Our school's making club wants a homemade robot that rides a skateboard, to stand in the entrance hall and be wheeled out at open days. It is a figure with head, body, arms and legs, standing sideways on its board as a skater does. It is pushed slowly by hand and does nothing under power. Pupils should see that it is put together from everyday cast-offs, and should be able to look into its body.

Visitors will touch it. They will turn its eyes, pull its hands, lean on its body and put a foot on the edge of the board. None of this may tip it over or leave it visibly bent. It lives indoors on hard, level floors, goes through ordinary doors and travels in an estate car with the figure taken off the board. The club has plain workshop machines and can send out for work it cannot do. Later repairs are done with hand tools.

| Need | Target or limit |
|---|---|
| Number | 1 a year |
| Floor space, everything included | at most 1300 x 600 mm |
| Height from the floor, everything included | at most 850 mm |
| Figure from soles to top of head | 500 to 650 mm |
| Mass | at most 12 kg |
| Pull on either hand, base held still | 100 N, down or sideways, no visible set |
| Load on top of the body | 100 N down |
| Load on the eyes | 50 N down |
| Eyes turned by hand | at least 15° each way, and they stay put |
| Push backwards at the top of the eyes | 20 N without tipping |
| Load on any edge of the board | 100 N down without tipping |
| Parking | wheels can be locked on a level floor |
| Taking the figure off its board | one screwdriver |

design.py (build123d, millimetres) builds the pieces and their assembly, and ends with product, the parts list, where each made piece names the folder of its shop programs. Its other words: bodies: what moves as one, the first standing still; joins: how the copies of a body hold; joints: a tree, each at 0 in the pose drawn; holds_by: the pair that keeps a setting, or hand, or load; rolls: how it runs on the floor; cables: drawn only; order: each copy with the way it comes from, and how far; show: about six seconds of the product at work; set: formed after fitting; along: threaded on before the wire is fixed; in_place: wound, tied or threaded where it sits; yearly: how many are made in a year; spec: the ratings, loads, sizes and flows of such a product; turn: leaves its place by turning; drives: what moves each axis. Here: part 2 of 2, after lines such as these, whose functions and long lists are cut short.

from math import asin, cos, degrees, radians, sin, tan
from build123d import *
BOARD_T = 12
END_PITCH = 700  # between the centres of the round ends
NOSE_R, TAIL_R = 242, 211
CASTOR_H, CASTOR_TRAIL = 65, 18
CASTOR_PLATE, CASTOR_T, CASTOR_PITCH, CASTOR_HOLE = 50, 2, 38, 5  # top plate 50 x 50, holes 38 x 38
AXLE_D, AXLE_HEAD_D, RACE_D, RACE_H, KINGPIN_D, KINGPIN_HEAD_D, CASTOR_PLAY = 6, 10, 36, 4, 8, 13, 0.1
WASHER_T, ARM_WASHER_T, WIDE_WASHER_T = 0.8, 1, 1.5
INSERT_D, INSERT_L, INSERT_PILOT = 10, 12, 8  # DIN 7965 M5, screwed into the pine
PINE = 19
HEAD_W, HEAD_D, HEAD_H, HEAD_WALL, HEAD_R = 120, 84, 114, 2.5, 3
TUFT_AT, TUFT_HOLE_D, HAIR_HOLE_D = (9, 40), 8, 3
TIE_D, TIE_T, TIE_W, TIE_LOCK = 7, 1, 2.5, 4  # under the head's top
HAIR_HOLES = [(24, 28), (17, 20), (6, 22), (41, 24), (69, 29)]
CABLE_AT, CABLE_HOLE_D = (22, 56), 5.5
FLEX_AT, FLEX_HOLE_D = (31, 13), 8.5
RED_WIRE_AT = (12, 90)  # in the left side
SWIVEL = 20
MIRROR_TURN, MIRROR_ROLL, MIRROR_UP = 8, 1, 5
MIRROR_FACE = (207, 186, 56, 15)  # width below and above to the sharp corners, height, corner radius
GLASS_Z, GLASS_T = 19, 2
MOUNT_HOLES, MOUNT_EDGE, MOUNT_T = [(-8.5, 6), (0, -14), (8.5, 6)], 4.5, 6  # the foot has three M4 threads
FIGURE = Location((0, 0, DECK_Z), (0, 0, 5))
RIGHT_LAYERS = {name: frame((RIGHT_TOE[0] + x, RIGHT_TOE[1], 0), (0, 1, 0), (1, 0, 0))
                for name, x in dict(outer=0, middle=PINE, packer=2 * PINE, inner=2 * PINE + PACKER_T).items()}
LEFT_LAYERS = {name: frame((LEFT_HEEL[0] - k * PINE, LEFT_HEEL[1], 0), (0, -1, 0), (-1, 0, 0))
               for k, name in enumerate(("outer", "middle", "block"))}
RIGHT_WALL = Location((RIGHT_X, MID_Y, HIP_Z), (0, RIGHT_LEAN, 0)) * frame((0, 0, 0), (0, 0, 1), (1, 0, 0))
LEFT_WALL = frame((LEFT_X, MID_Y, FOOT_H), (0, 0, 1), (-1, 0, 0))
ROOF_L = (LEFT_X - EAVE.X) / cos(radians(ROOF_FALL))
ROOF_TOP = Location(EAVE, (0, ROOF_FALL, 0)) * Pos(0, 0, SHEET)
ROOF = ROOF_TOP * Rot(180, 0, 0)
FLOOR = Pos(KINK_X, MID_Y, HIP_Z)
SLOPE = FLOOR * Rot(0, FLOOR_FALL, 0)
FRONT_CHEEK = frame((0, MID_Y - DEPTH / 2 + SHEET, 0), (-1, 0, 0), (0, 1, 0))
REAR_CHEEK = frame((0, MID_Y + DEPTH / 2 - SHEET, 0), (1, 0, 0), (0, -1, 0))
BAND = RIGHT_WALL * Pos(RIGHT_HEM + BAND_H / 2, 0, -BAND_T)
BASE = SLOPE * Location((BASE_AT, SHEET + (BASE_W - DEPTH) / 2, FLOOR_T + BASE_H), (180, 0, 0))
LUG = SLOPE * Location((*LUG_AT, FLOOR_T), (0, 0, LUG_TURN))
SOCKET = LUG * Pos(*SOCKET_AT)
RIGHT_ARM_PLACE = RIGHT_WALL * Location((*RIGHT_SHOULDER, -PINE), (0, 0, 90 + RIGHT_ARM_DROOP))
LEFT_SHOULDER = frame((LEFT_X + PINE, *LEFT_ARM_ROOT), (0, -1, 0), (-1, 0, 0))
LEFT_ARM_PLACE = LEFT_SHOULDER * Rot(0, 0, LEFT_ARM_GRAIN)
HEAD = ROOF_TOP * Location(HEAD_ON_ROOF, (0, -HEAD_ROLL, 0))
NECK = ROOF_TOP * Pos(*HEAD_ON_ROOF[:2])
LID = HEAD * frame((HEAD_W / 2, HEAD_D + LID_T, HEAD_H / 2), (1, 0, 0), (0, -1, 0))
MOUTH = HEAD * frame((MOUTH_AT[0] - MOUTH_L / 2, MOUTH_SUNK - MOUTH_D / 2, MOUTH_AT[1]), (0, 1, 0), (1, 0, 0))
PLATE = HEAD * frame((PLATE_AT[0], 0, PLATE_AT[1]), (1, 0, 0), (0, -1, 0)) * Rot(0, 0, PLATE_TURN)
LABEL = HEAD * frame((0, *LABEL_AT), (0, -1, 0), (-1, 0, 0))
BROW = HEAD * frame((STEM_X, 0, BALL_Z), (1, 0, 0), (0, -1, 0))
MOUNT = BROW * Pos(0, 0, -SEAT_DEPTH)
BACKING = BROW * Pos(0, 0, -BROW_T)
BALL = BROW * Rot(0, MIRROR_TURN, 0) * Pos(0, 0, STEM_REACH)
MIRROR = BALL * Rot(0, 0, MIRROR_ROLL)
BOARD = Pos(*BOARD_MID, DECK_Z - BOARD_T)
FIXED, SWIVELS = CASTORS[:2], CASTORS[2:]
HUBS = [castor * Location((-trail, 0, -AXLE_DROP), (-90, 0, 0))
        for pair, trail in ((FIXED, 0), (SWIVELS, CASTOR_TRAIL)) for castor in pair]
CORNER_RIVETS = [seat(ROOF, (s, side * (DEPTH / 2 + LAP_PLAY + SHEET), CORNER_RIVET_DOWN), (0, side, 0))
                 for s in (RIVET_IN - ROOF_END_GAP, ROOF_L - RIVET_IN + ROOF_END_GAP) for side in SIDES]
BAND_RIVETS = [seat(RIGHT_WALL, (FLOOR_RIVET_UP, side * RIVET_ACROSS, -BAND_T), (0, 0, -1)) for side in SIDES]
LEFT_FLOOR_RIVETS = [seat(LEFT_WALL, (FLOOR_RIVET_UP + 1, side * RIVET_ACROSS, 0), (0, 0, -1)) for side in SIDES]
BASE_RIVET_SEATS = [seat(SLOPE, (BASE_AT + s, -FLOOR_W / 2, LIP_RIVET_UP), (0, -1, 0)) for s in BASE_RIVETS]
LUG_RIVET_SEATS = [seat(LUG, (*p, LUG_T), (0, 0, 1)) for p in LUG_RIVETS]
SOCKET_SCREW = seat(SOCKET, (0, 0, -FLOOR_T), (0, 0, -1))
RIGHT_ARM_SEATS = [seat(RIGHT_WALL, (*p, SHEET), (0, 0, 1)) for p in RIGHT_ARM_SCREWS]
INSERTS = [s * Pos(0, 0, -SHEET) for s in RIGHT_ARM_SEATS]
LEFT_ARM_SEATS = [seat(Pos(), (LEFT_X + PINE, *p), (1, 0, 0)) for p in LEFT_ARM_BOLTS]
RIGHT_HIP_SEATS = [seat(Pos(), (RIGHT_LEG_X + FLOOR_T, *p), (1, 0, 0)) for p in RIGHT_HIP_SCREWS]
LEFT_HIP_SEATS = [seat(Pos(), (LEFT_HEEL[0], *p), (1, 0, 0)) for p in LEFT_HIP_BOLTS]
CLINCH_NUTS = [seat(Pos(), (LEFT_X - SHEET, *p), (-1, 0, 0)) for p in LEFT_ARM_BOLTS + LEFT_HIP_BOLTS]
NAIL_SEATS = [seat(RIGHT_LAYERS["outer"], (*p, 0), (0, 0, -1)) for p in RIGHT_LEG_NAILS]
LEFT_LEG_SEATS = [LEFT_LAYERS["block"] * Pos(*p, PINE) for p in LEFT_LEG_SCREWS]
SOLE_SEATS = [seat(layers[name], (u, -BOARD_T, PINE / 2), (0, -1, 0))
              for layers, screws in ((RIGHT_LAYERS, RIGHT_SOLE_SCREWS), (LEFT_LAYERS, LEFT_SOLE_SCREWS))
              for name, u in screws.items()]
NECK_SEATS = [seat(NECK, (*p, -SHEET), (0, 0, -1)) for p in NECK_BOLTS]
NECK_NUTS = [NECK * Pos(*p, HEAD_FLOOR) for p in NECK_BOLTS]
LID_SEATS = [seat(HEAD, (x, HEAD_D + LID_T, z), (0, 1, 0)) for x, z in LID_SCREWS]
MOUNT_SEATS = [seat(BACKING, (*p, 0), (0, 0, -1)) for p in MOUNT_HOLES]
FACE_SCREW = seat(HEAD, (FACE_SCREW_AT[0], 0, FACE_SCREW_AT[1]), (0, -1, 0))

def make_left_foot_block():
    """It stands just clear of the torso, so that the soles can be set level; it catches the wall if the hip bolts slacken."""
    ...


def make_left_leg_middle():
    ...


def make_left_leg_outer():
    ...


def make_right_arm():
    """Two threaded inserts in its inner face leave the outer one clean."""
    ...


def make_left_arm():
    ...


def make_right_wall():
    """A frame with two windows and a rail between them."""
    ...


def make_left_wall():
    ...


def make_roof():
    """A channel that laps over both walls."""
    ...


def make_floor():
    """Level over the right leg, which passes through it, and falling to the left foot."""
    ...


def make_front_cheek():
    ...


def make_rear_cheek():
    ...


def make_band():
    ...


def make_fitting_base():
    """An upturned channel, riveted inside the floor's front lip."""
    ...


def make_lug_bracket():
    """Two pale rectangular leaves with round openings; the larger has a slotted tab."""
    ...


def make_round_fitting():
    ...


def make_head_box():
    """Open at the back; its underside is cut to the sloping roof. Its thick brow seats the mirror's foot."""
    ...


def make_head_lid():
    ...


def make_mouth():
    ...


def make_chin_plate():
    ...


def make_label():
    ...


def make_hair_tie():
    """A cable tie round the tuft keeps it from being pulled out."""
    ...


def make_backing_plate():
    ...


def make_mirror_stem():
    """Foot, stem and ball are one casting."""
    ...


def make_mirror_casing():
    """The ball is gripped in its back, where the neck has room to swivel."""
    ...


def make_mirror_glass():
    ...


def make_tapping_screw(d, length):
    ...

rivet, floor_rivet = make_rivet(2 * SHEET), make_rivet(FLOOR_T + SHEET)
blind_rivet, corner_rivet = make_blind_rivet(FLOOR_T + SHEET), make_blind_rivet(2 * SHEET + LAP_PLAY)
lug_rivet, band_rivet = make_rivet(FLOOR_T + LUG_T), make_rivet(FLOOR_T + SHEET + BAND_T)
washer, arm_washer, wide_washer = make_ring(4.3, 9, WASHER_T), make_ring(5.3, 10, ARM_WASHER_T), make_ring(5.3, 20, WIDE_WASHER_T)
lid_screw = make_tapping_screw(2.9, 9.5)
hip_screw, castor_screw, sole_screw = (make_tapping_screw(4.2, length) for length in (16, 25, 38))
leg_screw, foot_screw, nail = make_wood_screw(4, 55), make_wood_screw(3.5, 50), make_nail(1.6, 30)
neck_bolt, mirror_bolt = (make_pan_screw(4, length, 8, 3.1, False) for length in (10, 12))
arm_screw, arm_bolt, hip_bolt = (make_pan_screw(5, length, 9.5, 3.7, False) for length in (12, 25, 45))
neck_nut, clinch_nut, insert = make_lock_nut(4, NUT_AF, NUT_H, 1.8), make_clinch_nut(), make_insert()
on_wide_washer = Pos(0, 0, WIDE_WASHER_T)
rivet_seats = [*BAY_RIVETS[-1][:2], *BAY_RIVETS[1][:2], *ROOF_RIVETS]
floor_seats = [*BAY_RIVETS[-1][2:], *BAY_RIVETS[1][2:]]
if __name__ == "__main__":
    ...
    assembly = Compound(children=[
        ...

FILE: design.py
        *[FIGURE * place * nail for place in NAIL_SEATS],  # Nail
        FIGURE * LEFT_LAYERS["block"] * make_left_foot_block(),  # Left foot block-1
        FIGURE * LEFT_LAYERS["middle"] * make_left_leg_middle(),  # Left leg middle-1
        FIGURE * LEFT_LAYERS["outer"] * make_left_leg_outer(),  # Left leg outer-1
        *[FIGURE * place * foot_screw for place in LEFT_LEG_SEATS],  # Foot screw
        *[FIGURE * place * on_wide_washer * sole_screw for place in SOLE_SEATS],  # Sole screw
        FIGURE * FLOOR * make_floor(),  # Torso floor-1
        FIGURE * RIGHT_WALL * make_right_wall(),  # Right wall-1
        FIGURE * LEFT_WALL * make_left_wall(),  # Left wall-1
        FIGURE * ROOF * make_roof(),  # Roof-1
        FIGURE * FRONT_CHEEK * make_front_cheek(),  # Front cheek-1
        FIGURE * REAR_CHEEK * make_rear_cheek(),  # Rear cheek-1
        FIGURE * BAND * make_band(),  # Band-1
        FIGURE * BASE * make_fitting_base(),  # Fitting base-1
        FIGURE * LUG * make_lug_bracket(),  # Lug bracket-1
        FIGURE * SOCKET * make_round_fitting(),  # Round fitting-1
        *[FIGURE * place * rivet for place in rivet_seats],  # Rivet
        *[FIGURE * place * corner_rivet for place in CORNER_RIVETS],  # Corner rivet
        *[FIGURE * place * floor_rivet for place in floor_seats],  # Floor rivet
        *[FIGURE * place * blind_rivet for place in BASE_RIVET_SEATS + LEFT_FLOOR_RIVETS],  # Blind rivet
        *[FIGURE * place * lug_rivet for place in LUG_RIVET_SEATS],  # Lug rivet
        *[FIGURE * place * band_rivet for place in BAND_RIVETS],  # Band rivet
        FIGURE * RIGHT_ARM_PLACE * make_right_arm(),  # Right arm-1
        FIGURE * LEFT_ARM_PLACE * make_left_arm(),  # Left arm-1
        *[FIGURE * place * insert for place in INSERTS],  # Arm insert
        *[FIGURE * place * arm_washer for place in RIGHT_ARM_SEATS],  # Arm washer
        *[FIGURE * place * Pos(0, 0, ARM_WASHER_T) * arm_screw for place in RIGHT_ARM_SEATS],  # Arm screw
        *[FIGURE * place * washer for place in RIGHT_HIP_SEATS],  # Washer
        *[FIGURE * place * Pos(0, 0, WASHER_T) * hip_screw for place in RIGHT_HIP_SEATS],  # Hip screw
        *[FIGURE * place * clinch_nut for place in CLINCH_NUTS],  # Clinch nut
        *[FIGURE * place * wide_washer for place in LEFT_ARM_SEATS + LEFT_HIP_SEATS + SOLE_SEATS],  # Wide washer
        *[FIGURE * place * on_wide_washer * arm_bolt for place in LEFT_ARM_SEATS],  # Arm bolt
        *[FIGURE * place * on_wide_washer * hip_bolt for place in LEFT_HIP_SEATS],  # Hip bolt
        FIGURE * SOCKET_SCREW * make_tapping_screw(3.5, 16),  # Fitting screw-1
        FIGURE * HEAD * make_head_box(),  # Head box-1
        FIGURE * LID * make_head_lid(),  # Head lid-1
        *[FIGURE * place * lid_screw for place in LID_SEATS],  # Lid screw
        *[FIGURE * place * neck_bolt for place in NECK_SEATS],  # Neck bolt
        *[FIGURE * place * neck_nut for place in NECK_NUTS],  # Neck nut
        FIGURE * HEAD * Pos(*TUFT_AT, HEAD_H - HEAD_WALL - TIE_W) * make_hair_tie(),  # Hair tie-1
        FIGURE * MOUTH * make_mouth(),  # Mouth-1
        FIGURE * FACE_SCREW * make_tapping_screw(3.5, 9.5),  # Face screw-1
        FIGURE * PLATE * make_chin_plate(),  # Chin plate-1
        FIGURE * LABEL * make_label(),  # Label-1
        FIGURE * BACKING * make_backing_plate(),  # Backing plate-1
        *[FIGURE * place * mirror_bolt for place in MOUNT_SEATS],  # Mirror bolt
        FIGURE * MOUNT * make_mirror_stem(),  # Mirror stem-1
        FIGURE * MIRROR * make_mirror_casing(),  # Mirror casing-1
        FIGURE * MIRROR * make_mirror_glass(),  # Mirror glass-1
    ])


def at(place, point=(0, 0, 0)):
    return [round(v, 3) for v in (place * Pos(point)).position]


def way(place, direction=(0, 0, 1)):
    return [round(v, 5) for v in (place * Pos(direction)).position - place.position]


def copies(name, *numbers):
    return [f"{name}-{n}" for n in numbers]


def put(names, place, direction=(0, 0, 1), travel=60):
    return {"put": [names] if isinstance(names, str) else names, "from": way(place, direction), "travel": travel}


def fit(names, place, direction=(0, 0, 1), travel=60):
    """As put, for a place in the figure."""
    return put(names, FIGURE * place, direction, travel)


def strand(d, finish, place, points):
    """A wire or twine that runs smoothly through points on place."""
    spots = [Vector(at(FIGURE * place, p)) for p in points]
    ways = [(spots[min(k + 1, len(spots) - 1)] - spots[max(k - 1, 0)]).normalized() for k in range(len(spots))]
    return {"d": d, "finish": finish, "through": [["figure", list(p), list(w)] for p, w in zip(spots, ways)]}


def rooted(spot, *points):
    """Hair that stands in a hole of the head's top."""
    return [(*spot, HEAD_H - 10), (*spot, HEAD_H - 4), (*spot, HEAD_H + 2), *points]


def in_tuft(k):
    return TUFT_AT[0] + 2.4 * cos(radians(60 * k)), TUFT_AT[1] + 2.4 * sin(radians(60 * k))


def knot(x, y, z, r=5):
    """An overhand knot that lies against a face toward the front."""
    turns = [radians(30 * k + 200) for k in range(12)]
    return [(x + r * (sin(t) + 2 * sin(2 * t)) / 2.2, y + 0.45 * r * sin(3 * t), z + r * (cos(t) - 2 * cos(2 * t)) / 2.6) for t in turns]


def made(folder, material, finish, **more):
    return {"folder": folder, "material": material, "finish": finish, **more}


def thread(male, d, pitch, start, end):
    return {"male": male, "d": d, "pitch": pitch, "from": list(start), "to": list(end)}


def castor_steps(k, parts):
    below = (0, 0, -1)
    return [put(copies("Dowel", 2 * k - 1, 2 * k), BOARD, below, 20), put(f"Riser-{k}", BOARD, below, 20), put(parts, BOARD, below, 20),
            put(copies("Castor screw", *range(4 * k - 3, 4 * k + 1)), BOARD, below, 90)]


BRIGHT = "chrome"  # mirror-polished stainless steel, not plated
BLACK = "#17181a plastic"
TWINE, RED, ORANGE, PALE, DARK = "#d9cf86 plastic", "#b8402e plastic", "#d9603b plastic", "#e6d9b8 plastic", "black rubber"
TWINE_D, WIRE_D = 2.5, 2
CAR_MIRROR = "car interior mirror 200 mm with friction ball joint 0.6 N m, stem and bolt-on foot"
FIXED_CASTOR = "fixed castor with wheel brake, 50 mm rubber wheel, plate 50 x 50, 40 kg"
SWIVEL_CASTOR = "swivel castor with total-lock brake, 50 mm rubber wheel, plate 50 x 50, 40 kg"
BLIND_RIVET = "blind rivet ISO 15983 3 x 6 A2"
WHEELS = [*copies("Tail wheel", 1, 2), *copies("Nose wheel", 1, 2)]

product = {
    "name": "Skateboard-riding scrap robot",
    "yearly": 1,
    "pieces": {
        "Board": made("board", "plywood", "#ebe6dc paint"),
        "Riser": made("riser", "plywood", "pine"),
        "Ballast bar": made("ballast_bar", "steel S235JR", "#1e2423 paint"),
        "Right leg outer": made("right_leg_outer", "pine", "pine"),
        "Right leg middle": made("right_leg_middle", "pine", "pine"),
        "Leg packer": made("leg_packer", "pine", "pine"),
        "Right leg inner": made("right_leg_inner", "pine", "pine"),
        "Left foot block": made("left_foot_block", "pine", "pine"),
        "Left leg middle": made("left_leg_middle", "pine", "pine"),
        "Left leg outer": made("left_leg_outer", "pine", "pine"),
        "Right arm": made("right_arm", "pine", "pine"),
        "Left arm": made("left_arm", "pine", "pine"),
        "Torso floor": made("torso_floor", "stainless steel 430", BRIGHT),
        "Right wall": made("right_wall", "stainless steel 430", BRIGHT),
        "Left wall": made("left_wall", "stainless steel 430", BRIGHT),
        "Roof": made("roof", "stainless steel 430", BRIGHT),
        "Front cheek": made("front_cheek", "stainless steel 430", BRIGHT),
        "Rear cheek": made("rear_cheek", "stainless steel 430", BRIGHT),
        "Band": made("band", "steel DC01", "#1e2423 paint"),
        "Fitting base": made("fitting_base", "stainless steel 430", BRIGHT),
        "Lug bracket": made("lug_bracket", "steel DC01", "white paint"),
        "Round fitting": made("round_fitting", "acetal (POM)", BLACK),
        "Head box": made("head_box", "PA12", BLACK),
        "Head lid": made("head_lid", "PA12", BLACK),
        "Mouth": made("mouth", "beech", "beech"),
        "Chin plate": made("chin_plate", "aluminium 1050-H14", "aluminium"),
        "Label": made("label", "card", "white card"),
        "Backing plate": made("backing_plate", "stainless steel 430", "stainless steel"),
        "Mirror stem": {"bought": CAR_MIRROR, "material": "zinc", "finish": "black paint", "grams": 60,
                        "threads": [thread(False, 4, 0.7, (*p, 0), (*p, MOUNT_T)) for p in MOUNT_HOLES]},
        "Mirror casing": {"bought": CAR_MIRROR, "material": "ABS", "finish": BLACK, "grams": 110},
        "Mirror glass": {"bought": CAR_MIRROR, "material": "glass", "finish": "chrome", "grams": 48},  # silvered behind
        "Hair tie": {"bought": "nylon cable tie 2.5 mm", "material": "PA6", "finish": "black plastic", "grams": 0.2},
        "Fixed castor": {"bought": FIXED_CASTOR, "material": "steel", "finish": "zinc steel", "grams": 95},
        "Tail wheel": {"bought": FIXED_CASTOR, "material": "rubber", "finish": "grey rubber", "grams": 35},
        "Swivel plate": {"bought": SWIVEL_CASTOR, "material": "steel", "finish": "zinc steel", "grams": 55},
        "Swivel fork": {"bought": SWIVEL_CASTOR, "material": "steel", "finish": "zinc steel", "grams": 75},
        "Nose wheel": {"bought": SWIVEL_CASTOR, "material": "rubber", "finish": "grey rubber", "grams": 35},
        "Castor screw": {"bought": "TAPPING 4.2x25"},
        "Dowel": {"bought": "beech dowel 6 x 20", "material": "beech", "finish": "beech", "grams": 0.4},
        "Nail": {"bought": "wire nail 1.6 x 30", "material": "steel", "finish": "zinc steel", "grams": 0.5},
        "Leg screw": {"bought": "WOOD 4x55"},
        "Foot screw": {"bought": "WOOD 3.5x50"},
        "Sole screw": {"bought": "TAPPING 4.2x38"},
        "Rivet": {"bought": "RIVET 3x2.4"},
        # The corner rivet beside the right shoulder is pulled with the long nose piece
        "Corner rivet": {"bought": f"{BLIND_RIVET}, grip 2.9", "material": "stainless steel", "finish": "stainless steel", "grams": 0.5, "set": True},
        "Floor rivet": {"bought": "RIVET 3x2.7"},
        "Blind rivet": {"bought": f"{BLIND_RIVET}, grip 2.7", "material": "stainless steel", "finish": "stainless steel", "grams": 0.5, "set": True},
        "Lug rivet": {"bought": "RIVET 3x3.5"},
        "Band rivet": {"bought": "RIVET 3x4.7", "finish": "blackened steel"},
        "Washer": {"bought": "ISO7089 M4"},
        "Arm washer": {"bought": "ISO7089 M5"},
        "Wide washer": {"bought": "mudguard washer 5.3 x 20 x 1.5", "material": "steel", "finish": "zinc steel", "grams": 3.4},
        "Arm insert": {"bought": "screw-in threaded insert for wood, DIN 7965 M5 x 12", "material": "steel", "finish": "zinc steel", "grams": 3.5,
                       "threads": [thread(True, INSERT_D, -3, (0, 0, 0), (0, 0, -INSERT_L)),
                                   thread(False, 5, 0.8, (0, 0, 0), (0, 0, -INSERT_L))]},
        "Arm screw": {"bought": "ISO7045 M5x12"},
        "Arm bolt": {"bought": "ISO7045 M5x25"},
        "Hip bolt": {"bought": "ISO7045 M5x45"},
        # The hardened grade for stainless sheet (type SP, for sheet to 90 HRB), as the nut must be harder than the wall
        "Clinch nut": {"bought": "CLINCH M5", "material": "hardened stainless steel", "finish": "stainless steel"},
        "Face screw": {"bought": "TAPPING 3.5x9.5", "finish": "brass"},
        "Fitting screw": {"bought": "TAPPING 3.5x16"},
        "Hip screw": {"bought": "TAPPING 4.2x16"},
        "Lid screw": {"bought": "TAPPING 2.9x9.5"},
        "Neck bolt": {"bought": "ISO7045 M4x10"},
        "Mirror bolt": {"bought": "ISO7045 M4x12"},
        "Neck nut": {"bought": "ISO10511 M4"},
    },
    "bodies": {
        "figure": ["Board-1"],
        "mirror": ["Mirror casing-1", "Mirror glass-1"],
        **{f"swivel {k}": [f"Swivel fork-{k}"] for k in (1, 2)},
        **{f"wheel {k}": [name] for k, name in enumerate(WHEELS, 1)},
    },
    "joins": [
        ["Right leg outer-1", "Right leg middle-1", "glue"], ["Right leg middle-1", "Leg packer-1", "glue"],
        ["Leg packer-1", "Right leg inner-1", "glue"],
        ["Left foot block-1", "Left leg middle-1", "glue"], ["Left leg middle-1", "Left leg outer-1", "glue"],
        *[[f"Riser-{k}", "Board-1", "glue"] for k in range(1, 5)],
        *[[f"Dowel-{n}", other, "glue"] for n in range(1, 9) for other in (f"Riser-{(n + 1) // 2}", "Board-1")],
        ["Dowel-9", "Right leg middle-1", "glue"], ["Dowel-10", "Left leg middle-1", "glue"],
        ["Mouth-1", "Head box-1", "glue"], ["Chin plate-1", "Head box-1", "glue"], ["Label-1", "Head box-1", "glue"],
        *[[f"Clinch nut-{n}", "Left wall-1", "press"] for n in range(1, 7)],
    ],
    "joints": [
        {"name": "mirror", "type": "ball", "on": "figure", "moves": "mirror", "at": at(FIGURE * BALL), "axis": way(FIGURE * BALL),
         "range": {"tilt": [-SWIVEL, SWIVEL], "lean": [-SWIVEL, SWIVEL], "turn": [-180, 180]},
         "holds_by": ["Mirror casing-1", "Mirror stem-1"]},
        *[{"name": f"swivel {k}", "type": "hinge", "on": "figure", "moves": f"swivel {k}", "at": at(castor, (0, 0, -CASTOR_T - RACE_H)),
           "axis": [0, 0, 1]} for k, castor in enumerate(SWIVELS, 1)],
        *[{"name": f"wheel {k}", "type": "hinge", "on": on, "moves": f"wheel {k}", "at": at(hub), "axis": [0, 1, 0]}
          for k, (hub, on) in enumerate(zip(HUBS, ("figure", "figure", "swivel 1", "swivel 2")), 1)],
    ],
    "drives": [],
    "rolls": {"along": [1, 0, 0], "wheels": [[f"wheel {k}", name] for k, name in enumerate(WHEELS, 1)]},
    # There is no supply, motor, sensor or stop button: the wires are hair and carry no current.
    "cables": [
        strand(WIRE_D, DARK, HEAD, rooted(in_tuft(3), (4, 41, 128), (1, 42, 143), (-4, 43, 157), (-10, 44, 170))),
        strand(WIRE_D, PALE, HEAD, rooted(in_tuft(2), (6, 44, 125), (0, 47, 136), (-7, 49, 145))),
        strand(WIRE_D, ORANGE, HEAD, rooted(in_tuft(4), (4, 37, 126), (-4, 35, 138), (-13, 32, 149))),
        strand(WIRE_D, ORANGE, HEAD, rooted(in_tuft(1), (9, 44, 127), (7, 48, 141), (7, 52, 154))),
        strand(WIRE_D, ORANGE, HEAD, rooted(in_tuft(5), (7, 35, 126), (-2, 30, 140), (-4, 27, 153))),
        strand(WIRE_D, ORANGE, HEAD, rooted(in_tuft(0), (12, 39, 123), (13, 36, 131))),
        strand(WIRE_D, PALE, HEAD, rooted(TUFT_AT, (8.5, 39.5, 123), (8, 38.5, 131))),
        strand(4.5, DARK, HEAD, rooted(CABLE_AT, (22, 57, 135), (23, 58, 158), (25, 60, 190))),
        strand(7.5, DARK, HEAD, rooted(FLEX_AT, (33.5, 13, 125), (42, 13, 145), (55, 13, 167), (65.5, 13, 187))),
        strand(WIRE_D, ORANGE, HEAD, rooted(HAIR_HOLES[0], (26, 28, 124), (31, 28, 132), (38, 28, 139))),
        strand(WIRE_D, ORANGE, HEAD, rooted(HAIR_HOLES[1], (19, 20, 123), (26, 19, 127), (34, 18, 127))),
        strand(WIRE_D, ORANGE, HEAD, rooted(HAIR_HOLES[2], (7, 19, 121), (10, 14, 123), (13, 9, 121))),
        strand(WIRE_D, ORANGE, HEAD, rooted(HAIR_HOLES[3], (42, 23, 123), (46, 19, 128), (49, 13, 125))),
        strand(WIRE_D, ORANGE, HEAD, rooted(HAIR_HOLES[4], (72, 29, 123), (79, 28, 129), (89, 26, 132), (99, 24, 130))),
        strand(WIRE_D, RED, HEAD, [(HEAD_W - 10, *RED_WIRE_AT), (HEAD_W, *RED_WIRE_AT), (127, 9, 83), (128, 2, 66),
                                   (131, -5, 43), (135, -13, 11), (145, -20, -16), (148, -22, -26)]),
        strand(WIRE_D, RED, Pos(), [(39, -84, 461), (36, -87, 450), (40, -88, 446), (47, -87, 445), (52, -86, 438), (53, -85, 426)]),
        strand(TWINE_D, TWINE, HEAD, [(1, -9, 8), (-3, 0, 5), (-3, 18, 2.5), (-3, 35, 5), (-3, 44, 17), (-2, 62, 31), (-2.5, 80, 44), (-0.5, 88, 47),
                                      (8, 89, 47), (60, 88.5, 42), (112, 89, 36), (120.5, 88, 35), (122.5, 80, 33), (122, 40, 16), (123, 4, -4),
                                      (116, -11, -14), (102, -18, -17)]),
        strand(TWINE_D, TWINE, HEAD, [(-1, -6, 17), (-3, 0, 40), (-2, 6, 60), (-2, 1, 78), (4, -7, 90), (12, -8, 96), (19, -8, 97.7), (25.5, -8, 94),
                                      (27, -8, 86), (28, -7.5, 74), (33, -4, 62), (40, -3, 53)]),
        strand(TWINE_D, TWINE, HEAD, [(4, -9, 12), (2, -5, 28), (-2, -3, 60), (4, -9, 78), (13, -11, 93), (19.5, -11, 97.3), (26.8, -11, 90),
                                      (20, -12, 82.8), (12.6, -14, 89)]),
        strand(TWINE_D, TWINE, Pos(), knot(-115, -76, 474)),
        strand(TWINE_D, TWINE, Pos(), knot(-111, -79, 463)),
        strand(TWINE_D, TWINE, Pos(), [(-110, -80, 462), (-98, -84, 455), (-87, -85, 445), (-83, -85, 423), (-87, -85, 400), (-84, -85, 382),
                                       (-87, -85, 369), (-80, -85, 358)]),
        strand(TWINE_D, TWINE, Pos(), [(-114, -80, 461), (-123, -84, 457), (-128, -86, 450), (-124, -86, 442), (-120, -85, 433)]),
        strand(TWINE_D, TWINE, Pos(), [(-108, -81, 459), (-98, -87, 450), (-80, -88, 442), (-46, -84, 437), (-24, -85, 439), (-8, -86, 441), (9, -85, 442),
                                       (22, -84, 449), (32, -85, 445), (38, -86, 432), (41, -85, 419), (39, -85, 406)]),
        strand(TWINE_D, TWINE, Pos(), [(-102, -80, 457), (-72, -83, 453), (-40, -84, 453), (-24, -87, 445), (-10, -88, 436), (4, -85, 427), (26, -85, 427),
                                       (36, -88, 421), (38, -88, 408)]),
        strand(TWINE_D, TWINE, Pos(), knot(-19, -87, 441, 7)),
        strand(TWINE_D, TWINE, Pos(), knot(7, -86, 440)),
        strand(TWINE_D, TWINE, Pos(), knot(36, -87, 432)),
        strand(TWINE_D, TWINE, Pos(), [(-118, -80, 315), (-121, -68, 318), (-131, -63, 318), (-137, -68, 318), (-137.5, -79, 317),
                    (-130, -84, 315), (-118, -84, 308), (-64, -85, 268), (16, -85, 208), (44, -85, 185), (89, -85, 154), (125, -85, 130), (148, -87, 128),
                    (164, -88, 139), (176, -92, 153), (194, -90, 158), (200, -82, 160), (199, -30, 163), (200, 18, 166),
                    (194, 24, 167), (178, 22.5, 168), (163, 23, 168)]),
        strand(TWINE_D, TWINE, Pos(), knot(125, -86, 127, 7)),
        strand(TWINE_D, TWINE, Pos(), [(124, -85, 125), (115, -85, 118), (112, -85, 107), (114, -85, 96)]),
        strand(TWINE_D, TWINE, Pos(), [(127, -85, 125), (131, -85, 116), (133, -85, 96), (134, -85, 77)]),
    ],
    "order": [
        {"group": "right leg", "steps": [
            {"put": ["Right leg outer-1"]},
            *[fit(name, RIGHT_LAYERS["outer"], travel=30) for name in ("Right leg middle-1", "Leg packer-1", "Right leg inner-1")],
            fit(copies("Leg screw", 1, 2, 3), RIGHT_LAYERS["outer"]), fit(copies("Nail", 1, 2), NAIL_SEATS[0], travel=35)]},
        {"group": "left leg", "steps": [
            {"put": ["Left leg outer-1"]},
            *[fit(name, LEFT_LAYERS["outer"], travel=30) for name in ("Left leg middle-1", "Left foot block-1")],
            fit(copies("Foot screw", 1, 2), LEFT_LAYERS["outer"])]},
        {"group": "right arm", "steps": [{"put": ["Right arm-1"]}, fit(copies("Arm insert", 1, 2), RIGHT_WALL, travel=20)]},
        {"group": "left wall", "steps": [{"put": ["Left wall-1"]}, fit(copies("Clinch nut", *range(1, 7)), LEFT_WALL, travel=20)]},
        {"group": "head", "steps": [
            {"put": ["Head box-1"]},
            fit("Mouth-1", BROW, travel=20), fit("Face screw-1", BROW, travel=20),
            fit("Chin plate-1", PLATE, travel=20), fit("Label-1", LABEL, travel=20),
            fit(["Mirror stem-1", "Mirror casing-1", "Mirror glass-1"], BROW, travel=20),
            fit("Backing plate-1", HEAD, (0, 1, 0), 30), fit(copies("Mirror bolt", 1, 2, 3), HEAD, (0, 1, 0), 110),
            {"put": copies("Neck nut", 1, 2), "path": [way(FIGURE * NECK, (0, 0, 30)), way(FIGURE * NECK, (0, 70, 0))]},
            {"put": ["Hair tie-1"], "in_place": "tied"}]},
        # The right limbs are screwed on while the torso is still open toward the left; the left ones are bolted from outside.
        {"group": "figure", "steps": [
            {"put": ["Torso floor-1"]},
            fit("Right wall-1", RIGHT_WALL, (0, 0, -1)), fit("Band-1", RIGHT_WALL, (0, 0, -1), 20),
            fit(copies("Band rivet", 1, 2), BAND_RIVETS[0], travel=20),
            fit("Front cheek-1", RIGHT_WALL, (0.995, 0, 0.1), 160),
            fit(copies("Rivet", 1, 2) + copies("Floor rivet", 1, 2, 3), FLOOR, (0, -1, 0), 20),
            fit("Rear cheek-1", RIGHT_WALL, (0.995, 0, 0.1), 160),
            fit(copies("Rivet", 3, 4) + copies("Floor rivet", 4, 5, 6), FLOOR, (0, 1, 0), 20),
            fit("@right leg", FLOOR, (0, 0, -1), 90),
            fit(copies("Washer", 1, 2), FLOOR, (1, 0, 0), 280), fit(copies("Hip screw", 1, 2), FLOOR, (1, 0, 0), 280),
            fit("@right arm", RIGHT_WALL, (0, 0, -1), 30),
            fit(copies("Arm washer", 1, 2), RIGHT_WALL, travel=30), fit(copies("Arm screw", 1, 2), RIGHT_WALL, travel=40),
            fit("Lug bracket-1", SLOPE), fit(copies("Lug rivet", 1, 2), SLOPE, travel=20),
            fit("Fitting base-1", SLOPE), fit(copies("Blind rivet", 1, 2), FLOOR, (0, -1, 0), 20),
            fit("Round fitting-1", SLOPE), fit("Fitting screw-1", SOCKET_SCREW, travel=25),
            fit("@left wall", LEFT_WALL, (0, 0, -1)), fit(copies("Blind rivet", 3, 4), LEFT_WALL, (0, 0, -1), 20),
            fit("Roof-1", RIGHT_WALL, (1, 0, 0)),
            fit(copies("Corner rivet", 1, 3), FLOOR, (0, -1, 0), 20), fit(copies("Corner rivet", 2, 4), FLOOR, (0, 1, 0), 20),
            fit(copies("Rivet", 5, 6, 7, 8, 9), ROOF_TOP, travel=20),
            fit("Left arm-1", LEFT_WALL, (0, 0, -1), 30),
            fit(copies("Wide washer", 1, 2, 3, 4), LEFT_WALL, (0, 0, -1), 20), fit(copies("Arm bolt", 1, 2, 3, 4), LEFT_WALL, (0, 0, -1), 40),
            # The hip bolts are tightened with both soles flat on the bench.
            fit("@left leg", LEFT_WALL, (0, 0, -1)),
            fit(copies("Wide washer", 5, 6), LEFT_WALL, (0, 0, -1), 20), fit(copies("Hip bolt", 1, 2), LEFT_WALL, (0, 0, -1)),
            fit("@head", ROOF_TOP), fit(copies("Neck bolt", 1, 2), ROOF, travel=30),
            fit("Head lid-1", HEAD, (0, 1, 0), 30), fit(copies("Lid screw", 1, 2, 3, 4), HEAD, (0, 1, 0), 20),
            put(copies("Dowel", 9, 10), BOARD, (0, 0, -1), 20)]},
        {"put": ["Board-1"]},
        *[step for k in (1, 2) for step in castor_steps(k, [f"Fixed castor-{k}", f"Tail wheel-{k}"])],
        *[step for k in (1, 2) for step in castor_steps(k + 2, [f"Swivel plate-{k}", f"Swivel fork-{k}", f"Nose wheel-{k}"])],
        put("Ballast bar-1", BOARD, (0, 0, -1), 20), put(copies("Castor screw", 17, 18, 19, 20), BOARD, (0, 0, -1), 45),
        put("@figure", BOARD, travel=30),
        put(copies("Wide washer", 7, 8, 9, 10), BOARD, (0, 0, -1), 20), put(copies("Sole screw", 1, 2, 3, 4), BOARD, (0, 0, -1), 45),
    ],
    "show": [
        {"move": {"mirror.tilt": SWIVEL}, "seconds": 0.7},
        {"move": {"mirror.tilt": -SWIVEL, "roll": 150}, "seconds": 1.2},
        {"move": {"mirror.tilt": 0, "mirror.lean": SWIVEL, "roll": 350}, "seconds": 1.2},
        {"move": {"mirror.lean": -SWIVEL, "swivel 1": 180, "swivel 2": 180, "roll": 350 - 2 * CASTOR_TRAIL}, "seconds": 0.8},
        {"move": {"mirror.lean": 0, "mirror.turn": 15, "roll": 150}, "seconds": 1.1},
        {"move": {"mirror.turn": 0, "roll": 0}, "seconds": 1},
    ],
    "spec": {"grams": 10100, "loads": [
        {"on": "Right arm-1", "newtons": 100, "way": [0, 0, -1], "at": at(FIGURE * RIGHT_ARM_PLACE, (300, -30, PINE / 2))},
        {"on": "Left arm-1", "newtons": 100, "way": [0, 0, -1], "at": at(FIGURE * LEFT_SHOULDER, (185, 184, PINE / 2))},
        {"on": "Roof-1", "newtons": 100, "way": [0, 0, -1], "at": at(FIGURE * ROOF_TOP, (ROOF_L / 2, 0, 0))},
        {"on": "Mirror stem-1", "newtons": 50, "way": [0, 0, -1], "at": at(FIGURE * BALL)},
        {"on": "Lug bracket-1", "newtons": 50, "way": way(FIGURE * LUG, (0, 1, 0)), "at": at(FIGURE * LUG, (0, 0, 45))},
        {"on": "Right arm-1", "newtons": 100, "way": [-1, 0, 0], "at": at(FIGURE * RIGHT_ARM_PLACE, (300, -30, PINE / 2))},
        {"on": "Left arm-1", "newtons": 100, "way": [1, 0, 0], "at": at(FIGURE * LEFT_SHOULDER, (185, 184, PINE / 2))},
        {"on": "Mirror casing-1", "newtons": 20, "way": [0, 1, 0], "at": at(FIGURE * MIRROR, (0, MIRROR_UP + MIRROR_FACE[2] / 2, GLASS_Z))},
        {"on": "Board-1", "newtons": 100, "way": [0, 0, -1], "at": at(BOARD, (END_PITCH / 2, NOSE_R, BOARD_T))},
        {"on": "Board-1", "newtons": 100, "way": [0, 0, -1], "at": at(BOARD, (END_PITCH / 2 + NOSE_R, 0, BOARD_T))}]},
}
